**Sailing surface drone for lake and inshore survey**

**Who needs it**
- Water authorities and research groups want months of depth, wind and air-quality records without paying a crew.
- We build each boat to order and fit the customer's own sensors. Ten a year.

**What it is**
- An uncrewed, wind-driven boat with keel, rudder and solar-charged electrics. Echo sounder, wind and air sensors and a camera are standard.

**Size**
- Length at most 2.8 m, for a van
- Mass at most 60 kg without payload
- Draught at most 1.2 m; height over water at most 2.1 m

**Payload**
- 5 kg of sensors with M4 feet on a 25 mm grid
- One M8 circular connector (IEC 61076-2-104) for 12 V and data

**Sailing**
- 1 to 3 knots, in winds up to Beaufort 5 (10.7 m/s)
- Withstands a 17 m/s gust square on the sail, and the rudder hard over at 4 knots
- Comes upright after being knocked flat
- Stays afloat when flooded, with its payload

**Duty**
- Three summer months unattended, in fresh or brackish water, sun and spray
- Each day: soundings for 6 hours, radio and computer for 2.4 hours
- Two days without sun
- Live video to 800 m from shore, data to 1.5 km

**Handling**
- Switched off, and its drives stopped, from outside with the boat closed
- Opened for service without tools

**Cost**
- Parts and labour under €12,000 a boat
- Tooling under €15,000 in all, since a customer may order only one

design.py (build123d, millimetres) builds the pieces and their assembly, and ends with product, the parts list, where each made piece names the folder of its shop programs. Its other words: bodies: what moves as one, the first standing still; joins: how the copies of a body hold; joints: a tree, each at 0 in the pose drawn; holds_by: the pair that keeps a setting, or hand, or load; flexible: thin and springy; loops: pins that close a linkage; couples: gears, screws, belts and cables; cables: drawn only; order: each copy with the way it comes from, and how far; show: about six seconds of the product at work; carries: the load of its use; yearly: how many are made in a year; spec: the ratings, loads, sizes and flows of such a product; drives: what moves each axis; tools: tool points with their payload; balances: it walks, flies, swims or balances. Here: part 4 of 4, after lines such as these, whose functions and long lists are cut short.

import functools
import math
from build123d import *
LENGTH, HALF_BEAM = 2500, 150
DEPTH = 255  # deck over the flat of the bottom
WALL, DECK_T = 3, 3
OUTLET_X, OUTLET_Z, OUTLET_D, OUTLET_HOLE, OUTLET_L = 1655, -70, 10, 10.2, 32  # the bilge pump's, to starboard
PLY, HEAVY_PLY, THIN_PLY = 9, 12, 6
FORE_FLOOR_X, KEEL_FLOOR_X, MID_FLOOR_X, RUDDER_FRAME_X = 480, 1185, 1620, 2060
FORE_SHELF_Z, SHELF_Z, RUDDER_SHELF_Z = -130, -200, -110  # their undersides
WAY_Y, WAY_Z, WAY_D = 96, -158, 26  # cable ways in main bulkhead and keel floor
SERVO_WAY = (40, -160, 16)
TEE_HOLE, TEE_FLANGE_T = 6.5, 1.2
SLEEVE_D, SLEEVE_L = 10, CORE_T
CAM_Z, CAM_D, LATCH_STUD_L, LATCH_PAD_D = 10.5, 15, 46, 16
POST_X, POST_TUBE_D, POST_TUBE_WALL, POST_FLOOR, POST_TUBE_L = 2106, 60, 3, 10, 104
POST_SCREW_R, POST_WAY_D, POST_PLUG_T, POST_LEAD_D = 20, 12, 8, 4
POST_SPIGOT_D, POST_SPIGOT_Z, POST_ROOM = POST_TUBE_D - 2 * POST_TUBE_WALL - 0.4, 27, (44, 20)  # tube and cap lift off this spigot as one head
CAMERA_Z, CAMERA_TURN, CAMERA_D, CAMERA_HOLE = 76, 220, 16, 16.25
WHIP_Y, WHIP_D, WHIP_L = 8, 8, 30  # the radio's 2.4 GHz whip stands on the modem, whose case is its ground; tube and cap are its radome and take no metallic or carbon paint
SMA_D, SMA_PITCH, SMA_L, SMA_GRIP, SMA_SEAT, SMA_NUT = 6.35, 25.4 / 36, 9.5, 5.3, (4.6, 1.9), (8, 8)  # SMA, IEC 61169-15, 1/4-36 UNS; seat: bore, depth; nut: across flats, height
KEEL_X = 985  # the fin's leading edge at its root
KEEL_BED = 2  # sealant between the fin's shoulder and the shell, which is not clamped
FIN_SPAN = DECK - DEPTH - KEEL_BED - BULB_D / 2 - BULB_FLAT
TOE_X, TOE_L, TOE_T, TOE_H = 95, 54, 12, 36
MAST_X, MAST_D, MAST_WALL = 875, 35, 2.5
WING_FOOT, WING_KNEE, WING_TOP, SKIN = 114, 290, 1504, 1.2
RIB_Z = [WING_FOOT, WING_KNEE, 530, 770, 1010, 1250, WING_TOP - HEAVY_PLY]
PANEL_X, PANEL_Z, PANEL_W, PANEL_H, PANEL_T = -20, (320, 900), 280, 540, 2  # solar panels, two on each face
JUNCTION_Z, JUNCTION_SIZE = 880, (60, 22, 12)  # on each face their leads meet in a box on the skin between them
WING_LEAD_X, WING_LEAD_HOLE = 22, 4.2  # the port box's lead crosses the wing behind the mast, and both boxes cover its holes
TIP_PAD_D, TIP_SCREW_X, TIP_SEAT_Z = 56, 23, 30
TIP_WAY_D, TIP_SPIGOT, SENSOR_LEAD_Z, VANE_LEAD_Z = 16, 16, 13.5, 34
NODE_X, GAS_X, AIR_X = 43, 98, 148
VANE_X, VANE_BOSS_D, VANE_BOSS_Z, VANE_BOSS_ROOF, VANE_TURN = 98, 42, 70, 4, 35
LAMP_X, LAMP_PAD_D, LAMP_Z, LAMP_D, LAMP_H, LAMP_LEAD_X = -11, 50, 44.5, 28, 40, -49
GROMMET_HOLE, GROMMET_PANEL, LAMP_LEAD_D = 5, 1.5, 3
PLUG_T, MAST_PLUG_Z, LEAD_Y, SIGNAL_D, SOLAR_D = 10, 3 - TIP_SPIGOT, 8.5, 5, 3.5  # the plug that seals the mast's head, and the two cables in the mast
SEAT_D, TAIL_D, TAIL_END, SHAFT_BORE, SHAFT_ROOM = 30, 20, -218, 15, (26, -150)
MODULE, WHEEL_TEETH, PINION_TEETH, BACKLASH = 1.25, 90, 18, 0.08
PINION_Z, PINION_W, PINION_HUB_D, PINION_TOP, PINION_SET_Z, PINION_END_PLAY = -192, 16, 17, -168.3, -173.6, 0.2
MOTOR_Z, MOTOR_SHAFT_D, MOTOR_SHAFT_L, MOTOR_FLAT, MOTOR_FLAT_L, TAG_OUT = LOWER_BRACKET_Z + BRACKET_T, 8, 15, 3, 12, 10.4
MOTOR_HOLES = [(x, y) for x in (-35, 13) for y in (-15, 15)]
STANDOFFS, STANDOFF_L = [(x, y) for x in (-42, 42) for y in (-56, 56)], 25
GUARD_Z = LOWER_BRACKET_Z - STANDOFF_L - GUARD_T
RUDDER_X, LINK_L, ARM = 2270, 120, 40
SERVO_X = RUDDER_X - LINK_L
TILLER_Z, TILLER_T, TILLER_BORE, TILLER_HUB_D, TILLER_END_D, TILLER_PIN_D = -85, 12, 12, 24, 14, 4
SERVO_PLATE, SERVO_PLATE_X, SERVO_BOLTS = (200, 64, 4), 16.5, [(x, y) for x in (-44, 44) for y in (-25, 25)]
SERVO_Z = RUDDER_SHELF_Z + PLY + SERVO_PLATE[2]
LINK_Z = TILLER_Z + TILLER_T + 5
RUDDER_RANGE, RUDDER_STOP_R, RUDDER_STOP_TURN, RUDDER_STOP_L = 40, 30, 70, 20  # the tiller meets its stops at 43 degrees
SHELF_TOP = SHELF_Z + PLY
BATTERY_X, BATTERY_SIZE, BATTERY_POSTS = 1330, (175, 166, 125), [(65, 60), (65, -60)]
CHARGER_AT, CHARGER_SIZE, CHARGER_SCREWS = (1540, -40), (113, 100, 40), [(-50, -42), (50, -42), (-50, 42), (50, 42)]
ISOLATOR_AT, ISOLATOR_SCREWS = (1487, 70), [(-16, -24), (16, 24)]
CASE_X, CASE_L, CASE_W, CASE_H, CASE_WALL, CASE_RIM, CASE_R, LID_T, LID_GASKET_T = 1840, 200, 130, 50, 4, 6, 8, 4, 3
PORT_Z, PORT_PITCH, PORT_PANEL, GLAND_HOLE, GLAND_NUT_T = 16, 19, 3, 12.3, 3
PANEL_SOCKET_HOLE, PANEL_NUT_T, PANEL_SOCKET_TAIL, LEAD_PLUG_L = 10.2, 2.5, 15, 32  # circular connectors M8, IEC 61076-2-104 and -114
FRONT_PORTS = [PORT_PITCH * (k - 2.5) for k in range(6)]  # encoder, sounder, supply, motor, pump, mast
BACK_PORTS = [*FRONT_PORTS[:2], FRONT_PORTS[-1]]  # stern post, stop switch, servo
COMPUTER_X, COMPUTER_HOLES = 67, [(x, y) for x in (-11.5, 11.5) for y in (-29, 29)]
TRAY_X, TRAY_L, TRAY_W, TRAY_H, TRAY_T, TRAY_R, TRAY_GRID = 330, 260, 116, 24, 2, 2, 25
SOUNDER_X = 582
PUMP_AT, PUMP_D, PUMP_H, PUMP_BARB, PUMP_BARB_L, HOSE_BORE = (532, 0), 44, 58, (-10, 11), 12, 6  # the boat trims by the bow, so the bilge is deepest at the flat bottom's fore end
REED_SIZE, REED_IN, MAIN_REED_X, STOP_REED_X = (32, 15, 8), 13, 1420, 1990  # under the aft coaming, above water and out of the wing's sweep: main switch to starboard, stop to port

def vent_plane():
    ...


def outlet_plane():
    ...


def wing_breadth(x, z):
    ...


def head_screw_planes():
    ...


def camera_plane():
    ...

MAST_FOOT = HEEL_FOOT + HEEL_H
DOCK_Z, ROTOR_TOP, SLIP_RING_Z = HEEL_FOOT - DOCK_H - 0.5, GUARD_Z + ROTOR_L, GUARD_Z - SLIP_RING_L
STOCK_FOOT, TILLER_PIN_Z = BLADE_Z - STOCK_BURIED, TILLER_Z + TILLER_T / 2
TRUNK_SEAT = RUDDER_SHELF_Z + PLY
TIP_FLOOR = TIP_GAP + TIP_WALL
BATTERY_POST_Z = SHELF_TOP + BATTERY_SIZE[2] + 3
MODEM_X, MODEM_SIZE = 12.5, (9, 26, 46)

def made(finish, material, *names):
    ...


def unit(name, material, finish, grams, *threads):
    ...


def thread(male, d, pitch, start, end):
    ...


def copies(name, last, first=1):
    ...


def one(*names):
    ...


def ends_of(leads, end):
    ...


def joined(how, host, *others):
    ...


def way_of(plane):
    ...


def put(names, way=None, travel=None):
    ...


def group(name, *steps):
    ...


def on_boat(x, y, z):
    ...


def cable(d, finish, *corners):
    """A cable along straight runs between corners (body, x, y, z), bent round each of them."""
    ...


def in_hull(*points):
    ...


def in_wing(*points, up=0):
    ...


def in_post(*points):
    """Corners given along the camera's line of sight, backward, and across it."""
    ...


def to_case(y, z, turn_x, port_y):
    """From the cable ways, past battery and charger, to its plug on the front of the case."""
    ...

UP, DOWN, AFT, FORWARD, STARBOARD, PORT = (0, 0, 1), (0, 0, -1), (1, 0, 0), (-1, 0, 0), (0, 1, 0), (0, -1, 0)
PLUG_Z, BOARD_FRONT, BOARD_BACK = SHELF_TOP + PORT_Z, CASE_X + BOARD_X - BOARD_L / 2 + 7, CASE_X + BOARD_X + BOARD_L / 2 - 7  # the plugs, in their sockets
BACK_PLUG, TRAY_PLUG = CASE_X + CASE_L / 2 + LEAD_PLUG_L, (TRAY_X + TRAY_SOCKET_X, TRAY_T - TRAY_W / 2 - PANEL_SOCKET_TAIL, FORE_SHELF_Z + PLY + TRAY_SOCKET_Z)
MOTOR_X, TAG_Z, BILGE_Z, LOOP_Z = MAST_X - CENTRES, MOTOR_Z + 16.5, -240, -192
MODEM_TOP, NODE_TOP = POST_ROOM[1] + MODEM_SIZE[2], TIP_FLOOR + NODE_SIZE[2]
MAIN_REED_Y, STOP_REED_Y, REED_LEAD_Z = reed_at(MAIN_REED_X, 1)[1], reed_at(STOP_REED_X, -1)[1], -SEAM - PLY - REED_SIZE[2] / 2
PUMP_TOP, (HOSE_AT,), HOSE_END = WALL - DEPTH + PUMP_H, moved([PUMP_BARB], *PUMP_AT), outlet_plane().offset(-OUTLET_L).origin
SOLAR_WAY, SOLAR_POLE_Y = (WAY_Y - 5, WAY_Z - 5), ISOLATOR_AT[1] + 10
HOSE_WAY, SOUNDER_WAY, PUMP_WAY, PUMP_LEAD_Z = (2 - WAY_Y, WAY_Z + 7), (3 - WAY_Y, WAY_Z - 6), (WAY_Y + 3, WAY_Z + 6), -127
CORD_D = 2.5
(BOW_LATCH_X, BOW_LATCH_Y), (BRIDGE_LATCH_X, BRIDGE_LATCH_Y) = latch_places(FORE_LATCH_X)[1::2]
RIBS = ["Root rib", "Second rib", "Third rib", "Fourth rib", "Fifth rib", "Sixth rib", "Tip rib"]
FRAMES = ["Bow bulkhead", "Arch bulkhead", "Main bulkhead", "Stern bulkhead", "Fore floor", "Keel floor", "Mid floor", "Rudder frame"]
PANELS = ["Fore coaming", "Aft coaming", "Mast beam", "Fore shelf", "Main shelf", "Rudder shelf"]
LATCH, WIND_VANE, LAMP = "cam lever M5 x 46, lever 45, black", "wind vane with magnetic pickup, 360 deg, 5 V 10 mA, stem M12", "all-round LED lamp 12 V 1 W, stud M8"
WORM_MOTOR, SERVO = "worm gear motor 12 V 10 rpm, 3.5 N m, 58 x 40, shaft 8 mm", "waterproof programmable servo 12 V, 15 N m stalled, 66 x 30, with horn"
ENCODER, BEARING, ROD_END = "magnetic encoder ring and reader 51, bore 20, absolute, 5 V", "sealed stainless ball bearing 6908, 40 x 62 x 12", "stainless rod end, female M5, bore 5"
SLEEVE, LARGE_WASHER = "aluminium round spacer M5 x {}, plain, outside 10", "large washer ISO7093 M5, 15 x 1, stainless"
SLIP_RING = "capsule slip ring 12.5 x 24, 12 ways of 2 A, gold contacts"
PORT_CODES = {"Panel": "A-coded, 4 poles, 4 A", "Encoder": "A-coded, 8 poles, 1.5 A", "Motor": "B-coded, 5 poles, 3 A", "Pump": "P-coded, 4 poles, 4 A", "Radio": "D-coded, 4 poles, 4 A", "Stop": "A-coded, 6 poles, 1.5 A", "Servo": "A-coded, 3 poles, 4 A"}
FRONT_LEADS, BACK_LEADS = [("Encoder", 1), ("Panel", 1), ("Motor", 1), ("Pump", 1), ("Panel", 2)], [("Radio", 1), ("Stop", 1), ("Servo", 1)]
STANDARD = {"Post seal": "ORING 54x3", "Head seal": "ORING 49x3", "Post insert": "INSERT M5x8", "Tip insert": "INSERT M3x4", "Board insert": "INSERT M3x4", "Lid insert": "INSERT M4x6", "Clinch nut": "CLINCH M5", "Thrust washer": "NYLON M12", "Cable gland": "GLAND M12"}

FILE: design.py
STAINLESS = {
    "Post screw": "ISO7380 M5x40", "Keel bolt": "ISO4762 M8x35", "Bulb bolt": "ISO4762 M8x50", "Collar screw": "WOOD 3.5x20", "Bracket bolt": "ISO4762 M5x20",
    "Tube screw": "ISO7380 M5x10", "Motor screw": "ISO7380 M4x8", "Pinion set screw": "ISO4026 M3x5", "Standoff screw": "ISO4762 M4x12", "Stay screw": "ISO7380 M3x8",
    "Clocking pin": "ISO2338 4x10", "Head screw": "TAPPING 2.9x13", "Aerial nut": "ISO4035 M3", "Anode screw": "ISO7380 M5x12", "Outlet nut": "ISO4035 M10",
    "Ring set screw": "ISO4026 M4x6", "Reader screw": "ISO4762 M3x10", "Cross bolt": "ISO7380 M8x50", "Rib pin": "ISO2338 5x70", "Tip screw": "WOOD 3x16", "Tip lid screw": "ISO4762 M3x12",
    "Lamp washer": "ISO7089 M8", "Lamp nut": "ISO4035 M8", "Vane nut": "ISO4035 M12", "Tang": "ISO2338 5x60", "Rudder stop screw": "ISO7380 M5x35", "Servo plate screw": "ISO7380 M5x12", "Servo screw": "ISO7380 M4x8",
    "Link screw": "ISO7380 M5x16", "Link washer": "ISO7089 M5", "Link nut": "ISO4035 M5", "Link rod": "ROD M5x85", "Strap screw": "ISO7380 M5x20", "Terminal screw": "ISO7380 M5x10",
    "Shelf screw": "WOOD 3.5x16", "Case screw": "ISO7380 M5x16", "Board screw": "ISO7380 M3x6", "Computer screw": "TAPPING 2.2x6.5", "Lid screw": "ISO7380 M4x12", "Tray screw": "ISO7380 M5x12",
}

product = {
    "name": "Solar wing-sailed surface drone",
    "yearly": 10,
    "balances": True,
    "pieces": {
        **made("white plastic", "ASA", "Hull", "Bow deck", "Bridge deck", "Stern deck", "Fore cover", "Aft cover", "Port skin", "Starboard skin", "Leading strip"),
        **made("plywood", "plywood", *FRAMES, *PANELS, *RIBS, "Trailing strip", "Fore cover liner", "Fore cover frame", "Aft cover frame", "Cover stop", "Battery cradle"),  # marine grade, sealed with the epoxy that bonds it
        **made("light grey foam", "foam", "Buoyancy block", "Float", "Aft float", "Fore bilge foam", "Main bilge foam", "Fore core", "Aft core"),  # rigid closed-cell PVC foam, which is sawn and routed
        **made("black foam", "foam", "Fore gasket", "Aft gasket", "Battery pad", "Case gasket", "Tip gasket"),  # closed-cell EPDM sponge
        **made("#23272e paint", "PA12", "Tip housing", "Tip lid", "Post base", "Post cap"),
        **made("white plastic", "PA12", "Port blade", "Starboard blade"),
        **made("grey plastic", "PA12", "Case", "Mast heel", "Cable liner", "Slip ring stay"),
        **made("grey paint", "PA12", "Keel socket", "Trunk block"),
        **made("white plastic", "acrylic", "Post tube"),
        **made("clear", "acrylic", "Case lid"),
        **made("black anodised aluminium", "aluminium 6061-T6", "Mast collar"),
        **made("black rubber", "rubber EPDM", "Mast plug", "Post plug", "Latch seal"),
        **made("black paint", "stainless steel 316", "Aerial"),
        **made("white paint", "cast iron", "Port bulb", "Starboard bulb"),
        **made("white paint", "aluminium 6061-T6", "Fin"),
        **made("aluminium", "aluminium 6061-T6", "Mast", "Conduit", "Bearing tube", "Gear plate", "Rudder trunk", "Tiller", "Servo plate", "Keel plate"),
        **made("aluminium", "aluminium 7075-T6", "Wheel"),
        **made("aluminium", "aluminium 5052-H32", "Lower bracket", "Bracket shim", "Battery strap", "Payload tray"),
        **made("stainless steel", "stainless steel 316", "Wing shaft", "Clutch hub", "Pressure plate", "Plate dowel", "Rudder stock"),
        **made("stainless steel", "stainless steel 420", "Pinion"),
        **made("green", "FR4", "Controller board"),
        **{name: {"bought": size, "material": "stainless steel 316", "finish": "stainless steel"} for name, size in STAINLESS.items()},  # every machine screw and nut goes in with medium thread-locker, a plastic-safe kind beside acrylic or ASA; lid screws take 0.1 N m
        **{name: {"bought": size} for name, size in STANDARD.items()},
        "Vent": unit("pressure equalising membrane vent, press-in 6", "PA6", "dark grey plastic", 1),
        "Outlet": unit("skin fitting M10 with non-return valve, hose barb 6", "PA6", "white plastic", 3, thread(True, OUTLET_D, 1.5, (0, 0, 0), (0, 0, -20))),
        "Bilge pump": unit("submersible bilge pump 12 V 0.5 A, 4 l/min, with strainer and water sensor, hose barb 6", "ABS", "red plastic", 110),
        "Anode": unit("aluminium-indium anode, disc 40 x 7, for a screw M5", "aluminium", "zinc", 15),
        "Keel sleeve": unit("aluminium round spacer M8 x 12, plain, outside 14", "aluminium", "aluminium", 3.2),
        "Tee nut": unit("pronged tee nut M5 x 8, stainless A4", "stainless steel 316", "stainless steel", 2.7, thread(False, 5, 0.8, (0, 0, TEE_FLANGE_T - 8), (0, 0, TEE_FLANGE_T))),
        "Cover sleeve": unit(SLEEVE.format(SLEEVE_L), "aluminium", "aluminium", 3.8),
        "Rudder stop": unit(SLEEVE.format(RUDDER_STOP_L), "aluminium", "aluminium", 3),
        "Bracket washer": unit(LARGE_WASHER, "stainless steel 316", "stainless steel", 1.2),
        "Post washer": unit(LARGE_WASHER, "stainless steel 316", "stainless steel", 1.2),
        "Latch stud": unit(LATCH, "stainless steel 316", "#23272e plastic", 12, thread(True, 5, 0.8, (0, 0, -LATCH_STUD_L), (0, 0, -20))),
        "Latch lever": unit(LATCH, "aluminium", "#23272e paint", 9),
        "Camera": unit("waterproof bullet camera 16, 5 V 0.15 A", "aluminium", "black plastic", 14),
        "Radio modem": unit("radio modem 2.4 GHz (2400 to 2483.5 MHz), 20 dBm, with video input and a 50 ohm SMA socket, 5 V 0.6 A", "aluminium", "aluminium", 24, thread(True, SMA_D, SMA_PITCH, (0, WHIP_Y, MODEM_SIZE[2]), (0, WHIP_Y, MODEM_SIZE[2] + SMA_L))),
        "Whip aerial": unit("quarter-wave whip antenna 2.4 GHz, omnidirectional, 50 ohm, 8 x 30, sealed, with SMA plug", "TPU", "black plastic", 4, thread(False, SMA_D, SMA_PITCH, (0, 0, 0), (0, 0, SMA_GRIP))),
        "Keel bolt seal": unit("bonded seal M8, 8.7 x 14 x 1, stainless and nitrile", "stainless steel 316", "stainless steel", 0.55),
        "Mast seal": unit("rotary shaft seal 35 x 52 x 7, type AS, nbr", "rubber NBR", "black rubber", 13),
        "Bearing inner ring": unit(BEARING, "stainless steel 420", "stainless steel", 45),
        "Bearing outer ring": unit(BEARING, "stainless steel 420", "stainless steel", 67),
        "Circlip": {**unit("stainless bore circlip DIN 472 62 x 2, groove 65 x 2.15", "stainless spring steel 301", "stainless steel", 12), "flexible": True},
        "Wing motor gearbox": unit(WORM_MOTOR, "zinc", "zinc", 230, *[thread(False, 4, 0.7, (x, y, 0), (x, y, -6)) for x, y in MOTOR_HOLES]),
        "Wing motor": unit(WORM_MOTOR, "mild steel", "zinc steel", 160),
        "Wing motor tags": unit(WORM_MOTOR, "brass", "brass", 0.2),
        "Wing motor shaft": unit(WORM_MOTOR, "steel C45", "steel", 19),
        "Grommet": unit("rubber grommet for a 5 mm hole, 5 x 3, 1.5 mm panel", "rubber", "black rubber", 0.2),
        "Key": unit("parallel key DIN6885 A 8 x 7 x 16, stainless", "stainless steel 316", "stainless steel", 6.3),
        "Friction ring": unit("friction ring for torque limiters, 64 x 42 x 2", "phenolic laminate", "dark grey plastic", 5.2),
        "Clutch spring": unit("stainless disc spring DIN 2093 C 63, 63 x 31 x 1.8, free height 4.15", "stainless spring steel 301", "stainless steel", 33),
        "Slip ring": unit(SLIP_RING, "PC", "black plastic", 6),
        "Slip ring rotor": unit(SLIP_RING, "PC", "black plastic", 1.5),
        "Dock socket": unit("spring-pin docking connector 22 x 8, 6 poles of 6 A, potted", "PBT-GF30", "black plastic", 5),
        "Dock plug": unit("docking connector's target 24 x 8, 6 gold pads of 6 A, potted", "PBT-GF30", "black plastic", 6),
        "Junction box": unit("solar junction box 60 x 22 x 12, IP67, with screw terminals, two blocking diodes and a lid", "PC", "black plastic", 16),
        "Shaft nut": unit("shaft lock nut KM6, M30 x 1.5, stainless", "stainless steel 316", "stainless steel", 43, thread(False, SEAT_D, 1.5, (0, 0, 0), (0, 0, 7))),
        "Standoff": unit("hexagon standoff M4 x 25, female-female, 7 across flats, brass", "brass", "brass", 6.4, thread(False, 4, 0.7, (0, 0, 0), (0, 0, STANDOFF_L))),
        "Pinion bush": unit("flanged plain bush 14 x 16 x 4, flange 22, acetal", "acetal (POM)", "dark grey plastic", 0.5),
        "Encoder ring": unit(ENCODER, "stainless steel 430", "stainless steel", 150, thread(False, 4, 0.7, (10, 0, 14), (16, 0, 14)), thread(False, 4, 0.7, (0, 10, 14), (0, 16, 14))),
        "Encoder reader": unit(ENCODER, "aluminium", "black plastic", 20),
        "Lower solar panel": unit("flexible solar panel 25 W 18 V, 540 x 280, lead at the top", "PET", "#16203a plastic", 420),
        "Upper solar panel": unit("flexible solar panel 25 W 18 V, 540 x 280, lead at the foot", "PET", "#16203a plastic", 420),
        "Port lower solar panel": unit("flexible solar panel 25 W 18 V, 540 x 280, lead at the top, left-hand", "PET", "#16203a plastic", 420),
        "Port upper solar panel": unit("flexible solar panel 25 W 18 V, 540 x 280, lead at the foot, left-hand", "PET", "#16203a plastic", 420),
        "Navigation node": unit("satellite receiver, compass and inertial unit on RS-485, with sensor ports, 12 V 0.1 A", "ABS", "black plastic", 12),
        "Gas sensor": unit("nitrogen dioxide and ozone sensor, 5 V 10 mA", "ABS", "grey plastic", 14),
        "Air sensor": unit("particle, temperature and humidity sensor, 5 V 70 mA", "ABS", "grey plastic", 36),
        "Lamp": unit(LAMP, "aluminium", "#d9dde2 paint", 45, thread(True, 8, 1.25, (0, 0, 0), (0, 0, -12))),
        "Lamp lens": unit(LAMP, "PC", "clear", 4),
        "Vane stem": unit(WIND_VANE, "aluminium", "#23272e plastic", 18, thread(True, 12, 1.75, (0, 0, 0), (0, 0, -13))),
        "Vane": unit(WIND_VANE, "ABS", "#23272e plastic", 28),
        "Rudder bush": unit("flanged plain bush 12 x 14 x 12, flange 20, acetal, for use under water", "acetal (POM)", "dark grey plastic", 0.94),
        "Rudder seal": unit("rotary shaft seal 12 x 22 x 7, type AS, nbr", "rubber NBR", "black rubber", 3),
        "Tiller pin": unit("stainless spring pin ISO 8752, 4 x 24", "stainless spring steel 301", "stainless steel", 1.5),
        "Servo": unit(SERVO, "aluminium", "black plastic", 215),
        "Servo horn": unit(SERVO, "aluminium", "aluminium", 14, thread(False, 5, 0.8, (0, ARM, TILLER_Z + TILLER_T - SERVO_Z), (0, ARM, TILLER_Z + TILLER_T - SERVO_Z - 6))),
        "Rod end": unit(ROD_END, "stainless steel 316", "stainless steel", 12.2, thread(False, 5, 0.8, (27, 0, 0), (16, 0, 0))),
        "Rod end ball": unit(ROD_END, "stainless steel 420", "chrome", 3.8),
        "Battery": unit("lithium iron phosphate battery 12.8 V 24 Ah, sealed, with protection board and thermistor", "ABS", "dark grey plastic", 3000, *[thread(False, 5, 0.8, (x, y, BATTERY_SIZE[2] + 3), (x, y, BATTERY_SIZE[2] - 7)) for x, y in BATTERY_POSTS]),
        "Battery fuse": unit("terminal fuse holder M5 with blade fuse 15 A", "PA6", "red plastic", 14),
        "Battery lug": unit("ring terminal M5 for 2.5 mm2, insulated", "copper", "black plastic", 2),
        "Charge controller": unit("solar charge controller MPPT 75 V 10 A with load output, potted, IP67", "aluminium", "blue plastic", 500),
        "Main switch": unit("two-pole main switch, sealed latching relay 12 V 30 A, toggled by a reed, second pole closes late and opens early", "PA6", "red plastic", 60),
        "Main switch reed": unit("magnetic reed contact, normally open, potted, 0.5 A", "ABS", "black plastic", 8),
        "Gland nut": unit("lock nut for cable gland M12 x 1.5, 15 across flats, nickel-plated brass", "brass", "chrome", 2, thread(False, 12, 1.5, (0, 0, 0), (0, 0, GLAND_NUT_T))),
        **{f"{port} socket": unit(f"panel socket M8, {code}, IP67", "brass", "chrome", 6.3, thread(True, 10, 0.75, (0, 0, -12), (0, 0, 0)), thread(False, 8, 1, (0, 0, -4), (0, 0, 3))) for port, code in PORT_CODES.items()},
        **{f"{port} plug": unit(f"moulded cable plug M8, {code}, straight, IP67, with its lead", "TPU", "black plastic", 4.5, thread(True, 8, 1, (0, 0, -3.5), (0, 0, 3))) for port, code in PORT_CODES.items()},
        "Panel nut": unit("lock nut M10 x 0.75 for panel sockets, 12 across flats, nickel-plated brass", "brass", "chrome", 1, thread(False, 10, 0.75, (0, 0, 0), (0, 0, PANEL_NUT_T))),
        "Payload computer": unit("Linux computer board 65 x 30, 5 V 0.6 A", "FR4", "green", 12),
        "Echo sounder": unit("in-hull echo sounder 200 kHz, 12 V 0.1 A", "PA6", "black plastic", 90),
        "Stop switch": unit("bistable magnetic reed stop switch, potted, 0.5 A: a south pole opens it, and it stays open until a north pole closes it", "ABS", "red plastic", 8),
    },
    "bodies": {
        "hull": ["Hull-1"],
        "wing": one("Wing shaft", "Clocking pin", "Wheel", "Key", "Clutch hub", "Pressure plate", "Clutch spring", "Shaft nut", "Encoder ring", "Cross bolt", "Cable liner", "Dock socket", "Slip ring rotor",
                    "Mast", "Mast heel", "Dock plug", "Mast plug", "Rib pin", *RIBS, "Leading strip", "Trailing strip", "Port skin", "Starboard skin", "Lower solar panel", "Upper solar panel", "Port lower solar panel", "Port upper solar panel", "Junction box", "Conduit",
                    "Tip housing", "Tip gasket", "Tip lid", "Navigation node", "Gas sensor", "Air sensor", "Lamp", "Lamp lens", "Lamp washer", "Lamp nut", "Vane stem", "Vane nut")
                + copies("Bearing inner ring", 2) + ["Junction box-2"] + copies("Friction ring", 2) + copies("Ring set screw", 2) + copies("Grommet", 3) + copies("Tip screw", 2) + copies("Tip insert", 5) + copies("Tip lid screw", 5),
        "pinion": one("Pinion", "Pinion set screw", "Wing motor shaft"),
        "vane": ["Vane-1"],
        "rudder": one("Rudder stock", "Port blade", "Starboard blade", "Tiller", "Tiller pin") + copies("Tang", 3) + ["Rod end ball-2", "Link screw-2", "Link washer-2"],
        "horn": one("Servo horn", "Rod end ball", "Link screw", "Link washer"),
        "link": ["Link rod-1"] + copies("Rod end", 2) + copies("Link nut", 2),
    },
    "joins": [
        *joined("glue", "Hull-1", *one(*FRAMES, *PANELS, "Bow deck", "Bridge deck", "Stern deck", "Keel socket", "Rudder trunk", "Trunk block", "Vent", "Echo sounder", "Bilge pump")),
        *joined("glue", "Bow bulkhead-1", *one("Fore coaming", "Fore shelf", "Bow deck", "Buoyancy block")),
        *joined("glue", "Arch bulkhead-1", *one("Fore coaming", "Mast beam")),
        *joined("glue", "Main bulkhead-1", *one("Aft coaming", "Mast beam", "Keel socket")),
        *joined("glue", "Stern bulkhead-1", *one("Aft coaming", "Rudder shelf", "Stern deck"), "Buoyancy block-2"),
        *joined("glue", "Main shelf-1", *one("Keel floor", "Mid floor", "Rudder frame")),
        *joined("glue", "Rudder shelf-1", *one("Rudder frame", "Rudder trunk")),
        *joined("glue", "Mast collar-1", *one("Mast beam", "Bridge deck")), ["Bridge deck-1", "Mast beam-1", "glue"], ["Trunk block-1", "Rudder trunk-1", "glue"],
        *joined("glue", "Aft coaming-1", *one("Main switch reed", "Stop switch")),
        *joined("glue", "Fin-1", *one("Keel socket", "Port bulb", "Starboard bulb")),  # besides their bolts, the keel's joints are bedded in polyurethane sealant, which keeps the water from between the metals
        *joined("glue", "Fore bilge foam-1", *one("Bow bulkhead", "Fore floor")), *joined("glue", "Main bilge foam-1", *one("Keel floor", "Mid floor")),
        ["Fore floor-1", "Fore shelf-1", "glue"], *joined("glue", "Keel socket-1", *one("Keel floor", "Keel plate"), *copies("Keel sleeve", 4)), ["Fore gasket-1", "Fore coaming-1", "glue"], ["Aft gasket-1", "Aft coaming-1", "glue"],
        *joined("press", "Fore coaming-1", *copies("Tee nut", 4)),  # tee nuts hold by their prongs, driven into the wood and bedded in epoxy
        *joined("press", "Aft coaming-1", *copies("Tee nut", 10, 5)),
        *joined("press", "Fore shelf-1", *copies("Tee nut", 14, 11)),
        *joined("press", "Main shelf-1", *copies("Tee nut", 22, 15)),
        *joined("press", "Rudder shelf-1", *copies("Tee nut", 28, 23)),
        *joined("glue", "Fore core-1", *one("Fore cover liner", "Fore cover frame", "Float"), *copies("Cover sleeve", 4)), ["Fore cover liner-1", "Fore cover-1", "glue"],
        *joined("glue", "Aft core-1", *one("Aft cover", "Aft cover frame", "Aft float"), "Float-2", *copies("Cover sleeve", 13, 5)),
        *joined("glue", "Fore cover frame-1", "Fore cover-1", *copies("Cover stop", 4)),
        *joined("glue", "Aft cover frame-1", "Aft cover-1", *copies("Cover stop", 10, 5)),
        ["Radio modem-1", "Post base-1", "glue"],
        *joined("glue", "Post tube-1", *one("Post cap", "Camera")),
        *joined("glue", "Post cap-1", *copies("Aerial", 2)),
        *joined("press", "Post base-1", "Post plug-1", *copies("Post insert", 3)),  # the knurled inserts, here and below, are set hot
        ["Mast seal-1", "Mast collar-1", "press"], ["Mast plug-1", "Tip housing-1", "press"], *joined("snap", "Tip lid-1", *copies("Grommet", 2)), ["Grommet-3", "Tip housing-1", "snap"],
        *joined("glue", "Mast heel-1", *one("Mast", "Dock plug")),
        *joined("glue", "Cable liner-1", *one("Wing shaft", "Dock socket", "Slip ring rotor")), ["Slip ring-1", "Slip ring stay-1", "glue"],
        *joined("press", "Wing shaft-1", "Clocking pin-1", *copies("Bearing inner ring", 2)),
        *joined("glue", "Bearing tube-1", *copies("Bearing outer ring", 2)),  # retaining compound, which lets go when warmed
        *joined("press", "Lower bracket-1", "Pinion bush-1", *copies("Plate dowel", 2), *copies("Clinch nut", 4)),  # clinch nuts hold by the sheet that flows into their groove
        ["Pinion bush-2", "Gear plate-1", "press"], ["Rib pin-1", "Mast-1", "press"],
        *[[f"{rib}-1", other, "glue"] for rib in RIBS for other in one("Mast", "Port skin", "Starboard skin")],
        *[[f"{rib}-1", other, "glue"] for rib in RIBS[1:-1] for other in one("Leading strip", "Trailing strip")],
        *[[strip, skin, "glue"] for strip in one("Leading strip", "Trailing strip") for skin in one("Port skin", "Starboard skin")],
        *joined("glue", "Starboard skin-1", *one("Port skin", "Lower solar panel", "Upper solar panel", "Junction box")), ["Conduit-1", "Mast-1", "glue"],
        *joined("glue", "Port skin-1", *one("Port lower solar panel", "Port upper solar panel"), "Junction box-2"),
        *joined("glue", "Tip housing-1", *one("Tip rib", "Navigation node", "Gas sensor", "Air sensor")),
        *joined("press", "Tip housing-1", *copies("Tip insert", 5)),
        *joined("press", "Rudder trunk-1", "Rudder seal-1", *copies("Rudder bush", 2)),
        *joined("press", "Rudder stock-1", "Tiller pin-1", *copies("Tang", 3)),  # the spring pin is drawn closed
        *joined("glue", "Starboard blade-1", "Port blade-1", "Rudder stock-1"),
        ["Port blade-1", "Rudder stock-1", "glue"], ["Battery pad-1", "Battery strap-1", "glue"],
        *joined("press", "Case-1", *copies("Board insert", 4), *copies("Lid insert", 8)),
    ],
    "joints": [
        {"name": "wing", "type": "hinge", "on": "hull", "moves": "wing", "at": on_boat(MAST_X, 0, 0), "axis": UP},  # it turns all round, so that it can always feather the short way
        {"name": "wing pinion", "type": "hinge", "on": "hull", "moves": "pinion", "at": on_boat(MOTOR_X, 0, PINION_Z), "axis": UP},
        {"name": "vane", "type": "hinge", "on": "wing", "moves": "vane", "at": on_boat(MAST_X + VANE_X, 0, WING_TOP + VANE_BOSS_Z), "axis": UP, "holds_by": "load"},
        {"name": "rudder", "type": "hinge", "on": "hull", "moves": "rudder", "at": on_boat(RUDDER_X, 0, TILLER_Z), "axis": UP, "range": [-RUDDER_RANGE, RUDDER_RANGE]},
        {"name": "servo", "type": "hinge", "on": "hull", "moves": "horn", "at": on_boat(SERVO_X, 0, TILLER_Z), "axis": UP},
        {"name": "link", "type": "hinge", "on": "horn", "moves": "link", "at": on_boat(SERVO_X, ARM, LINK_Z), "axis": UP},
    ],
    "loops": [{"between": ["link", "rudder"], "at": on_boat(RUDDER_X, ARM, LINK_Z), "axis": UP}],
    "couples": [{"follows": "wing pinion", "drive": "wing", "ratio": -WHEEL_TEETH / PINION_TEETH, "between": ["Pinion-1", "Wheel-1"]}],
    "drives": [
        {"joint": "wing", "by": ["Wing motor gearbox-1", "Wing motor shaft-1"], "rated": 16, "peak": 30, "speed": 9.5},  # 12 degrees a second without load; the peak is that of 2.4 A; the worm holds it without current, up to the clutch's 32 N m
        {"joint": "rudder", "by": ["Servo-1", "Servo horn-1"], "rated": 5, "peak": 8.2, "speed": 60},  # the peak is that of 3 A, to which the servo is set
    ],
    "tools": [{"on": "Payload tray-1", "at": on_boat(TRAY_X, 0, FORE_SHELF_Z + PLY + TRAY_H), "payload_kg": 5}],
    "carries": [{"on": ["Payload tray-1"], "newtons": 50}],
    "spec": {"grams": 46000, "volts": 12.8, "size": [LENGTH, None, None],
             "loads": [{"on": "Mast-1", "newtons": 130, "way": PORT, "at": on_boat(MAST_X, 0, RIB_Z[3])},  # a gust of 17 m/s square on the wing
                       {"on": "Fin-1", "newtons": 220, "way": PORT, "at": on_boat(KEEL_X + TOE_X, 0, -DEPTH - KEEL_BED - FIN_SPAN)},  # the keel's weight in a knock-down
                       {"on": "Rudder stock-1", "newtons": 100, "way": PORT, "at": on_boat(RUDDER_X, 0, STOCK_FOOT)},  # the blade hard over at 4 knots
                       {"joint": "wing", "newton_metres": 30}],
             "flows": [{"of": "water", "bar": 0.2, "in": on_boat(*outlet_plane().offset(1 - OUTLET_L).origin), "out": on_boat(*outlet_plane().origin), "bore": 3.8}]},  # bilge water, from the pump's hose overboard
    # Rails. Solar: four panels, paralleled in the junction boxes, 18 V 5.6 A at most, down the mast, through dock and slip ring (3 + 3 ways) and the main switch's second pole to the charge controller.
    # Battery: 12.8 V 24 Ah, through its 15 A fuse and the main switch's first pole to the charge controller, whose load output (10 A) feeds J1 of the controller board. Switched off, the boat is dead in sunlight too.
    # Drives: 12.8 V 5.4 A at most, behind fuse F1 (7.5 A) and relay K1. The stop switch (F10, J5) is in series with K1's coil and stays open until it is reset; the controller reads that line, and enables the drives again only on command.
    #   Wing motor, 5 A stalled, chopped at 2.4 A by shunt R3: bridge Q2, Q3, Q5 and Q6, F3 (3.15 A), J4, two poles a lead. Its worm is the brake. Rudder servo, 3 A: F4 (4 A), J7, with its pulse.
    # Outboard, alive when the drives are cut, each behind a resetting fuse of its own, so that a wet plug takes nothing else down: navigation node, 12.8 V 0.3 A, F5, J6, up the mast, which feeds and reads vane, lamp, gas and air sensors;
    #   echo sounder and after it the payload's socket, 12.8 V 1 A, F6, switch Q8, J3; bilge pump, 12.8 V 0.5 A, F7, J10, started by its own water sensor, which the controller reads.
    # Logic: 5 V 1.5 A from converter U1, behind F2 (2 A). Wing encoder: F9, J2. Radio modem and camera: switch Q10, F8, J8. Payload computer: switch Q11, J9. There is no fan.
    # J2 to J8 and J10 lead to the M8 sockets in the case's wall.
    # Wh a day: node 29, lamp (8 h) 8, controller and encoder 12, K1's coil 10, radio and camera (2.4 h) 10, computer (2.4 h) 8, sounder (6 h) 7, drives 12. That is 96, and the panels give 216 in summer.
    # Cables are tied to the frames every 150, and the lamp, the vane's stem and the motor's tags are bedded in sealant; neither is drawn
    "cables": [
        cable(4, "red rubber", *in_hull(*[(BATTERY_X + x, BATTERY_POSTS[0][1], z) for x, z in ((105, BATTERY_POST_Z + 6), (121, BATTERY_POST_Z + 6), (121, PLUG_Z))], (ISOLATOR_AT[0] - 18, BATTERY_POSTS[0][1], PLUG_Z))),
        cable(4, "red rubber", *in_hull((ISOLATOR_AT[0] + 18, ISOLATOR_AT[1], PLUG_Z), (CHARGER_AT[0] - 15, ISOLATOR_AT[1], PLUG_Z), (CHARGER_AT[0] - 15, CHARGER_AT[1] + 50, PLUG_Z))),
        cable(4, "black rubber", *in_hull(*[(BATTERY_X + x, BATTERY_POSTS[1][1], z) for x, z in ((89, BATTERY_POST_Z + 3), (130, BATTERY_POST_Z + 3), (130, PLUG_Z))], (CHARGER_AT[0] - 44.5, BATTERY_POSTS[1][1], PLUG_Z))),
        cable(1.8, "black rubber", *in_hull((ISOLATOR_AT[0] + 13, ISOLATOR_AT[1] - 18, PLUG_Z), (ISOLATOR_AT[0] + 13, CHARGER_AT[1] + 50, PLUG_Z))),

        cable(6, "black rubber", *in_hull((CHARGER_AT[0] + 44.5, FRONT_PORTS[2], PLUG_Z), (BOARD_FRONT, FRONT_PORTS[2], PLUG_Z))),
        cable(3.5, "grey rubber", *in_hull((MAIN_REED_X + REED_SIZE[0] / 2, MAIN_REED_Y, REED_LEAD_Z), (ISOLATOR_AT[0], MAIN_REED_Y, REED_LEAD_Z), (*ISOLATOR_AT, -120), (*ISOLATOR_AT, SHELF_TOP + 22))),
        *[cable(SOLAR_D, "black rubber", *in_wing((0, face * (wing_breadth(0, JUNCTION_Z + side * 35) + PANEL_T), JUNCTION_Z + side * 35), (0, face * (wing_breadth(0, JUNCTION_Z) + 6), JUNCTION_Z + side * JUNCTION_SIZE[1] / 2))) for face in (1, -1) for side in (-1, 1)],
        cable(SOLAR_D, "black rubber", *in_wing(*[(WING_LEAD_X, face * (wing_breadth(WING_LEAD_X, JUNCTION_Z) + 1), JUNCTION_Z) for face in (-1, 1)])),  # drawn out through the port skin as that closes
        cable(SOLAR_D, "black rubber", *in_wing((0, wing_breadth(0, JUNCTION_Z), JUNCTION_Z), (0, 3.4, JUNCTION_Z), (0, 3.4, JUNCTION_Z - 30), (0, LEAD_Y, JUNCTION_Z - 80), (0, LEAD_Y, MAST_FOOT))),
        cable(SIGNAL_D, "grey rubber", *in_wing((NODE_X - 13, 0, TIP_FLOOR + 7), (0, 0, TIP_FLOOR + 7), (0, 0, -50), (0, -LEAD_Y, -120), up=WING_TOP), *in_wing((0, -LEAD_Y, MAST_FOOT))),
        cable(6, "grey rubber", *in_wing((0, 0, DOCK_Z), (0, 0, ROTOR_TOP))),
        cable(SOLAR_D, "black rubber", *in_hull((MAST_X, -3, SLIP_RING_Z), (MAST_X, -3, BILGE_Z), (MAST_X - 70, -3, BILGE_Z), (MAST_X - 70, 50, BILGE_Z + 6), (MAST_X - 50, SOLAR_WAY[0], LOOP_Z - 8), (MAST_X + 10, SOLAR_WAY[0], LOOP_Z - 8),
                                                (MAST_X + 45, *SOLAR_WAY), (ISOLATOR_AT[0] - 62, *SOLAR_WAY), (ISOLATOR_AT[0] - 35, SOLAR_POLE_Y, PLUG_Z), (ISOLATOR_AT[0] - 18, SOLAR_POLE_Y, PLUG_Z))),
        cable(SOLAR_D, "black rubber", *in_hull((ISOLATOR_AT[0] + 18, SOLAR_POLE_Y, PLUG_Z), (CHARGER_AT[0] + 10, SOLAR_POLE_Y, PLUG_Z), (CHARGER_AT[0] + 10, CHARGER_AT[1] + 50, PLUG_Z))),
        cable(SIGNAL_D, "grey rubber", *in_hull((MAST_X, 3, SLIP_RING_Z), (MAST_X, 3, BILGE_Z), (MAST_X - 55, 3, BILGE_Z), (MAST_X - 55, 50, BILGE_Z + 6), (MAST_X - 35, WAY_Y + 6, LOOP_Z - 4), (MAST_X + 10, WAY_Y + 6, LOOP_Z - 4),
                                                (MAST_X + 42, WAY_Y + 6, WAY_Z - 3)), *to_case(WAY_Y + 6, WAY_Z - 3, 1640, FRONT_PORTS[5])),
        *[cable(2.2, colour, *in_hull((MOTOR_X + side * TAG_OUT, 98, TAG_Z), (MOTOR_X + side * TAG_OUT, 98, LOOP_Z + 12), (MAST_X - 30, WAY_Y - 4 + 1.1 * side, LOOP_Z + 12))) for side, colour in ((1, "red rubber"), (-1, "black rubber"))],
        cable(5, "black rubber", *in_hull((MAST_X - 30, WAY_Y - 4, LOOP_Z + 12), (MAST_X, WAY_Y - 4, LOOP_Z + 12), (MAST_X + 40, WAY_Y - 4, WAY_Z + 2)), *to_case(WAY_Y - 4, WAY_Z + 2, 1590, FRONT_PORTS[3])),
        cable(3.5, "grey rubber", *in_hull((STOP_REED_X + REED_SIZE[0] / 2, STOP_REED_Y, REED_LEAD_Z), *[(RUDDER_FRAME_X - 30, y, z) for y, z in ((STOP_REED_Y, REED_LEAD_Z), (BACK_PORTS[1], -130), (BACK_PORTS[1], PLUG_Z))], (BACK_PLUG, BACK_PORTS[1], PLUG_Z))),
        cable(4, "black rubber", *in_hull(*[(PUMP_AT[0] + 5, PUMP_AT[1] + 14, z) for z in (PUMP_TOP, WAY_Z)], (MOTOR_X - 70, PUMP_WAY[0], PUMP_LEAD_Z), (MOTOR_X + 35, PUMP_WAY[0], PUMP_LEAD_Z), (MAST_X + 30, *PUMP_WAY)),
              *to_case(*PUMP_WAY, 1615, FRONT_PORTS[4])),
        cable(HOSE_BORE + 3, "clear", *in_hull((*HOSE_AT, PUMP_TOP + PUMP_BARB_L), (*HOSE_AT, HOSE_WAY[1]), (HOSE_AT[0], *HOSE_WAY), (CHARGER_AT[0] - 80, *HOSE_WAY),
                                               (HOSE_END.X - 60, HOSE_WAY[0], HOSE_END.Z), (HOSE_END.X, HOSE_WAY[0], HOSE_END.Z), HOSE_END)),  # the pump's hose
        cable(5, "grey rubber", *in_hull((MAST_X, -54.7, GUARD_Z - 5), (MAST_X, -WAY_Y - 5, GUARD_Z - 5), (MAST_X, -WAY_Y - 5, WAY_Z - 3)), *to_case(-WAY_Y - 5, WAY_Z - 3, 1640, FRONT_PORTS[0])),
        cable(5, "black rubber", *in_hull((SOUNDER_X, 0, WALL - DEPTH + 36), (SOUNDER_X, 0, LOOP_Z), (SOUNDER_X + 60, *SOUNDER_WAY)), *to_case(*SOUNDER_WAY, 1615, FRONT_PORTS[1])),
        cable(4, "black rubber", *in_hull((SERVO_X + SERVO_PLATE_X - 33, 0, SERVO_Z - 34), (SERVO_X - 35, 0, SERVO_Z - 34), (RUDDER_FRAME_X + 25, *SERVO_WAY[:2]), (RUDDER_FRAME_X - 25, *SERVO_WAY[:2]), (RUDDER_FRAME_X - 65, BACK_PORTS[2], PLUG_Z), (BACK_PLUG, BACK_PORTS[2], PLUG_Z))),
        cable(3.5, "grey rubber", *in_hull(*[(SOUNDER_X, y, WALL - DEPTH + 18) for y in (-21, -45)], (FORE_FLOOR_X + 23, -45, -225), (FORE_FLOOR_X + 23, -95, -96), (FORE_FLOOR_X - 15, -95, -96), (TRAY_PLUG[0], -95, TRAY_PLUG[2]), TRAY_PLUG)),
        # The stern post's lead lies in a loop of 260, so that the aft cover lifts far enough to unplug it; the leads in the post have the slack to lift its head off
        cable(POST_LEAD_D, "grey rubber", *in_post((MODEM_X - 4.5, 0, 58), (-8, 0, 58), (-8, 0, 38), (0, 0, POST_ROOM[1]), (0, 0, -70)), *in_hull((POST_X, -42, -70), (POST_X + 45, -42, TRUNK_SEAT + 3), (POST_X + 140, -42, TRUNK_SEAT + 3), (POST_X + 140, -74, TRUNK_SEAT + 3),
              (POST_X + 15, -74, TRUNK_SEAT + 3), (POST_X - 20, -74, -80), (RUDDER_FRAME_X - 50, BACK_PORTS[0], -80), (RUDDER_FRAME_X - 50, BACK_PORTS[0], PLUG_Z), (BACK_PLUG, BACK_PORTS[0], PLUG_Z))),
        *[cable(3, "grey rubber", *in_hull((CASE_X + side * (CASE_L / 2 - PANEL_SOCKET_TAIL), y, PLUG_Z), (board, y, PLUG_Z))) for side, board, ys in ((-1, BOARD_FRONT, FRONT_PORTS[:2] + FRONT_PORTS[3:]), (1, BOARD_BACK, BACK_PORTS)) for y in ys],
        cable(2.5, "black rubber", *in_post((-3, 0, CAMERA_Z), (MODEM_X, 0, CAMERA_Z), (MODEM_X, 0, MODEM_TOP))),
        cable(3, "grey rubber", *in_hull((BOARD_BACK, 0, PLUG_Z), (CASE_X + COMPUTER_X - 14, 0, PLUG_Z))),
        *[cable(LAMP_LEAD_D, "grey rubber", *in_wing((front, 0, SENSOR_LEAD_Z), (back, 0, SENSOR_LEAD_Z), up=WING_TOP)) for front, back in ((NODE_X + 13, GAS_X - 18), (GAS_X + 18, AIR_X - 26))],
        cable(LAMP_LEAD_D, "grey rubber", *in_wing((VANE_X, 0, VANE_BOSS_Z - 13), (VANE_X, 0, VANE_LEAD_Z), (NODE_X + 6, 0, VANE_LEAD_Z), (NODE_X + 6, 0, NODE_TOP), up=WING_TOP)),
        cable(LAMP_LEAD_D, "black rubber", *in_wing((LAMP_X - 26, 0, LAMP_Z + 15), (LAMP_LEAD_X, 0, LAMP_Z + 15), (LAMP_LEAD_X, 0, TIP_SEAT_Z - 1), (NODE_X - 6, 0, TIP_SEAT_Z - 1), (NODE_X - 6, 0, NODE_TOP), up=WING_TOP)),
        # The mooring lines lie on the fore cover
        cable(CORD_D, "#23272e cord", *in_hull((BOW_LATCH_X - 4, -BOW_LATCH_Y - 26, -42), (BOW_LATCH_X - 26, -BOW_LATCH_Y - 24, -24), (BOW_LATCH_X - 22, -BOW_LATCH_Y - 24, 4), (BOW_LATCH_X - 8, -BOW_LATCH_Y + 12, 2), (BRIDGE_LATCH_X - 50, BRIDGE_LATCH_Y - 20, 1.4), (BRIDGE_LATCH_X - 3, BRIDGE_LATCH_Y - 8, 1.4))),
        cable(CORD_D, "#23272e cord", *in_hull((BOW_LATCH_X + 5, BOW_LATCH_Y - 7, 1.4), (235, 70, 1.4), (290, 22, 1.4), (350, 32, 1.4), (425, 36, 1.4), (430, 30, 22), (405, 24, 22), (405, 18, 4), (445, 8, 1.4))),
    ],
    "order": [
        group("beam", put("Mast beam-1"), put("Mast collar-1", DOWN, 30), put(copies("Collar screw", 4), DOWN, 22), put("Mast seal-1", DOWN, 16)),
        *[group(panel.lower(), put(f"{panel}-1"), put(copies("Tee nut", last, first), DOWN, 10)) for panel, first, last in (("Fore coaming", 1, 4), ("Aft coaming", 5, 10), ("Fore shelf", 11, 14), ("Main shelf", 15, 22), ("Rudder shelf", 23, 28))],
        group("framework", put("Main bulkhead-1"), put("@beam", UP, 40), put("Arch bulkhead-1", FORWARD, 15), put("@fore coaming", FORWARD, 15), put("Bow bulkhead-1", FORWARD, 15), put("@fore shelf", AFT, 15), put("Fore floor-1", AFT, 15), put("Fore bilge foam-1", DOWN, 100),
              put("@aft coaming", AFT, 15), put("Stern bulkhead-1", AFT, 15), put("@rudder shelf", FORWARD, 15), put("Rudder frame-1", FORWARD, 15), put("@main shelf", FORWARD, 15), put("Mid floor-1", DOWN, 15), put("Keel floor-1", FORWARD, 15), put("Main bilge foam-1", DOWN, 60),
              put("Keel socket-1", DOWN, 120), put(copies("Keel sleeve", 4), UP, 15), put("Keel plate-1", UP, 10), put("Buoyancy block-1", FORWARD, 15), put("Buoyancy block-2", AFT, 15)),
        put("Hull-1"), put("Trunk block-1", UP, 220), put("@framework", UP, 270), put(one("Bow deck", "Bridge deck", "Stern deck"), UP, 25), put("Vent-1", way_of(vent_plane()), 12),
        put("Outlet-1", way_of(outlet_plane()), 35), {"put": ["Outlet nut-1"], "path": [[round(-60 * v, 2) for v in outlet_plane().z_dir], [0, 0, 90]]},
        *[{"put": [reed], "path": [[0, 0, -5], [0, -side * 60, 0], [0, 0, 70]]} for reed, side in (("Main switch reed-1", 1), ("Stop switch-1", -1))], put(one("Echo sounder", "Bilge pump"), UP, 260),
        group("trunk", put("Rudder trunk-1"), put("Rudder bush-1", UP, 25), put("Rudder bush-2", DOWN, 15), put("Rudder seal-1", UP, 10)),
        put("@trunk", UP, 240),
        group("keel", put("Fin-1"), put("Starboard bulb-1", STARBOARD, 20), put("Port bulb-1", PORT, 20), put(copies("Bulb bolt", 4), PORT, 75),
              *[put(f"{name}-{k}", way, 20) for name in ("Anode", "Anode screw") for k, way in ((1, PORT), (2, STARBOARD))]),
        put("@keel", DOWN, 105), put(copies("Keel bolt seal", 4), UP, 10), put(copies("Keel bolt", 4), UP, 35),
        group("liner", put("Cable liner-1"), put("Dock socket-1", UP, 12), put(one("Slip ring", "Slip ring rotor"), DOWN, 10)),
        group("shaft", put("Wing shaft-1"), put("Clocking pin-1", AFT, 15), put("@liner", UP, 200), put(["Bearing inner ring-1", "Bearing outer ring-1"], UP, 20), put(["Bearing inner ring-2", "Bearing outer ring-2"], DOWN, 75)),
        group("lower bracket", put("Lower bracket-1"), put(copies("Clinch nut", 4), FORWARD, 8), put(["Pinion bush-1", *copies("Plate dowel", 2)], DOWN, 8)),
        group("gear plate", put("Gear plate-1"), put("Pinion bush-2", UP, 8)),
        group("drive", put("Bearing tube-1"), put("@lower bracket", DOWN, 10), put(copies("Tube screw", 4), DOWN, 12), put("@shaft", UP, 205), put("Circlip-1", UP, 12),
              put(copies("Standoff", 4), DOWN, 10), put(copies("Standoff screw", 4), UP, 15), put(one("Wing motor gearbox", "Wing motor", "Wing motor tags", "Wing motor shaft"), UP, 25),
              put("Pinion-1", DOWN, 20), put(copies("Motor screw", 4), DOWN, 10), put("Pinion set screw-1", PORT, 8), put("Key-1", FORWARD, 8),
              *[put(name, DOWN, 60) for name in ("Clutch hub-1", "Friction ring-1", "Wheel-1", "Friction ring-2", "Pressure plate-1", "Clutch spring-1", "Shaft nut-1")],
              put("@gear plate", DOWN, 35), put(copies("Standoff screw", 8, 5), DOWN, 15), put(one("Encoder ring", "Encoder reader"), DOWN, 30), put("Ring set screw-1", PORT, 10), put("Ring set screw-2", FORWARD, 10),
              put(copies("Reader screw", 2), DOWN, 15), put("Slip ring stay-1", DOWN, 30), put(copies("Stay screw", 2), DOWN, 12), put("Bracket shim-1", AFT, 5)),
        {"put": ["@drive"], "path": [[0, 0, -22.5], [-190, 0, 0], [0, -17, 0], [0, 0, 260]]},
        *[{"put": copies(name, 4), "path": [[70, 0, 0], [0, 0, 170]]} for name in ("Bracket washer", "Bracket bolt")],
        group("rudder", put("Rudder stock-1"), put(copies("Tang", 3), AFT, 15), put("Starboard blade-1", STARBOARD, 20), put("Port blade-1", PORT, 20)),
        put("Servo plate-1", UP, 110), put(copies("Servo plate screw", 4), UP, 20), put("@rudder", DOWN, 165), put("Thrust washer-1", UP, 20), put("Tiller-1", UP, 20), put("Tiller pin-1", FORWARD, 28),
        put(copies("Rudder stop", 2), UP, 30), put(copies("Rudder stop screw", 2), UP, 38),
        put(one("Servo", "Servo horn"), UP, 50), put(copies("Servo screw", 4), UP, 15),
        group("link", put("Link rod-1"), put("Link nut-1", FORWARD, 16), put("Link nut-2", AFT, 16), put(one("Rod end", "Rod end ball"), FORWARD, 14), put(["Rod end-2", "Rod end ball-2"], AFT, 14)),
        put(copies("Link washer", 2), UP, 10), put("@link", UP, 20), put(copies("Link screw", 2), UP, 20),
        put("Battery cradle-1", UP, 20), put("Battery-1", UP, 200),
        group("strap", put("Battery strap-1"), put("Battery pad-1", DOWN, 20)),
        put("@strap", UP, 190), put(copies("Strap screw", 4), UP, 25), put(one("Battery fuse", "Battery lug"), UP, 15), put(copies("Terminal screw", 2), UP, 15),
        {"put": ["Main switch-1"], "path": [[0, 0, 30], [0, -40, 0], [0, 0, 170]]}, put("Charge controller-1", UP, 200), put(copies("Shelf screw", 5), UP, 200), {"put": ["Shelf screw-6"], "path": [[0, 0, 40], [0, -40, 0], [0, 0, 160]]},
        group("case", put("Case-1"), put(copies("Board insert", 4) + copies("Lid insert", 8), UP, 10), put(["Cable gland-1", *ends_of(FRONT_LEADS, "socket")], FORWARD, 18), put(ends_of(BACK_LEADS, "socket"), AFT, 18),
              put(["Gland nut-1", *copies("Panel nut", 5)], AFT, 14), put(copies("Panel nut", 8, 6), FORWARD, 12.5),
              put(one("Controller board", "Payload computer"), UP, 50), put(copies("Board screw", 4) + copies("Computer screw", 4), UP, 10)),
        put("@case", UP, 200), put(copies("Case screw", 4), UP, 20), put("Case gasket-1", UP, 10), put("Case lid-1", UP, 10), put(copies("Lid screw", 8), UP, 15),
        *[{"put": ends_of(leads, "plug"), "path": [[way, 0, 0], [0, 0, 200]]} for leads, way in ((FRONT_LEADS, -12), (BACK_LEADS, 12))],
        group("tray", put("Payload tray-1"), put("Panel socket-3", STARBOARD, 18), put("Panel nut-9", PORT, 15)),
        put("@tray", UP, 130), put(copies("Tray screw", 4), UP, 15),
        group("tip lid", put("Tip lid-1"), put("Grommet-1", UP, 8), put("Grommet-2", AFT, 6), put(one("Lamp", "Lamp lens"), UP, 15), put("Lamp washer-1", DOWN, 15), put("Lamp nut-1", DOWN, 15), put(one("Vane stem", "Vane"), UP, 16), put("Vane nut-1", DOWN, 45)),
        group("tip housing", put("Tip housing-1"), put(copies("Tip insert", 5), UP, 8), put("Mast plug-1", UP, 40), put("Grommet-3", AFT, 6)),
        group("heel", put("Mast heel-1"), put("Dock plug-1", DOWN, 10)),
        # The solar lead is fed through the conduit, and both cables are drawn down the open mast; the heel goes on last
        group("wing", put("Mast-1"), put("Root rib-1", DOWN, 265), put("Rib pin-1", AFT, 60), *[put(f"{rib}-1", UP, WING_TOP - z + 10) for rib, z in zip(RIBS[1:], RIB_Z[1:])],
              put("Leading strip-1", FORWARD, 70), put("Trailing strip-1", AFT, 20), put("Conduit-1", STARBOARD, 30), put("Starboard skin-1", STARBOARD, 50), put(one("Lower solar panel", "Upper solar panel", "Junction box"), STARBOARD, 30),
              put("Port skin-1", PORT, 50), put([*one("Port lower solar panel", "Port upper solar panel"), "Junction box-2"], PORT, 30), put("@tip housing", UP, 20), put(copies("Tip screw", 2), UP, 20), put(one("Navigation node", "Gas sensor", "Air sensor"), UP, 25), put("Tip gasket-1", UP, 10),
              put("@tip lid", UP, 20), put(copies("Tip lid screw", 5), UP, 170), put("@heel", DOWN, 35)),
        put("@wing", UP, 155), {"put": ["Cross bolt-1"], "path": [[-170, 0, 0], [0, 0, 130]]},
        put(one("Fore gasket", "Aft gasket"), UP, 40),
        # The post's head is wired on the bench, with the modem beside it, and then let down over the modem
        group("post head", put("Post cap-1"), put(copies("Aerial", 2), UP, 20), put(copies("Aerial nut", 2), DOWN, 8),
              put("Post tube-1", DOWN, 60), put("Camera-1", way_of(camera_plane()), 35)),
        group("radio", put("Radio modem-1"), put("Whip aerial-1", UP, 10)),  # the whip is drawn up to 0.5 N m before the modem is bonded in
        group("post", put("Post base-1"), put(copies("Post insert", 3), DOWN, 10), put(one("Post plug", "Post seal"), DOWN, 10), put("Head seal-1", UP, 15), put("@radio", UP, 15), put("@post head", UP, 95),
              *[put(f"Head screw-{k}", way_of(plane), 15) for k, plane in enumerate(head_screw_planes(), 1)]),
        group("fore cover", put("Fore cover-1"), put("Fore cover liner-1", DOWN, 35), put("Fore core-1", DOWN, 35), put(copies("Cover sleeve", 4), DOWN, 35), put("Fore cover frame-1", DOWN, 10), put([*copies("Cover stop", 4), "Float-1"], DOWN, 10)),
        group("aft cover", put("Aft cover-1"), put("Aft core-1", DOWN, 35), put(copies("Cover sleeve", 13, 5), DOWN, 35), put("Aft cover frame-1", DOWN, 10), put([*copies("Cover stop", 10, 5), "Float-2", "Aft float-1"], DOWN, 10),
              put("@post", UP, 15), put(copies("Post washer", 3), DOWN, 10), put(copies("Post screw", 3), DOWN, 45)),
        *[{"put": [cover], "path": [[0, 0, 100], [0, -320, 0]]} for cover in ("@fore cover", "@aft cover")], put(copies("Latch seal", 10), UP, 10), put(copies("Latch stud", 10) + copies("Latch lever", 10), UP, 50),
    ],
    "show": [
        {"move": {"vane": -60}, "seconds": 0.8},
        {"move": {"wing": 55, "vane": -110, "rudder": -25}, "seconds": 1.6},
        {"move": {"rudder": 35}, "seconds": 0.9},
        {"move": {"wing": -120, "vane": 95, "rudder": 10}, "seconds": 2.4},
        {"move": {"wing": 0, "vane": 0, "rudder": 0}, "seconds": 1.6},
    ],
}
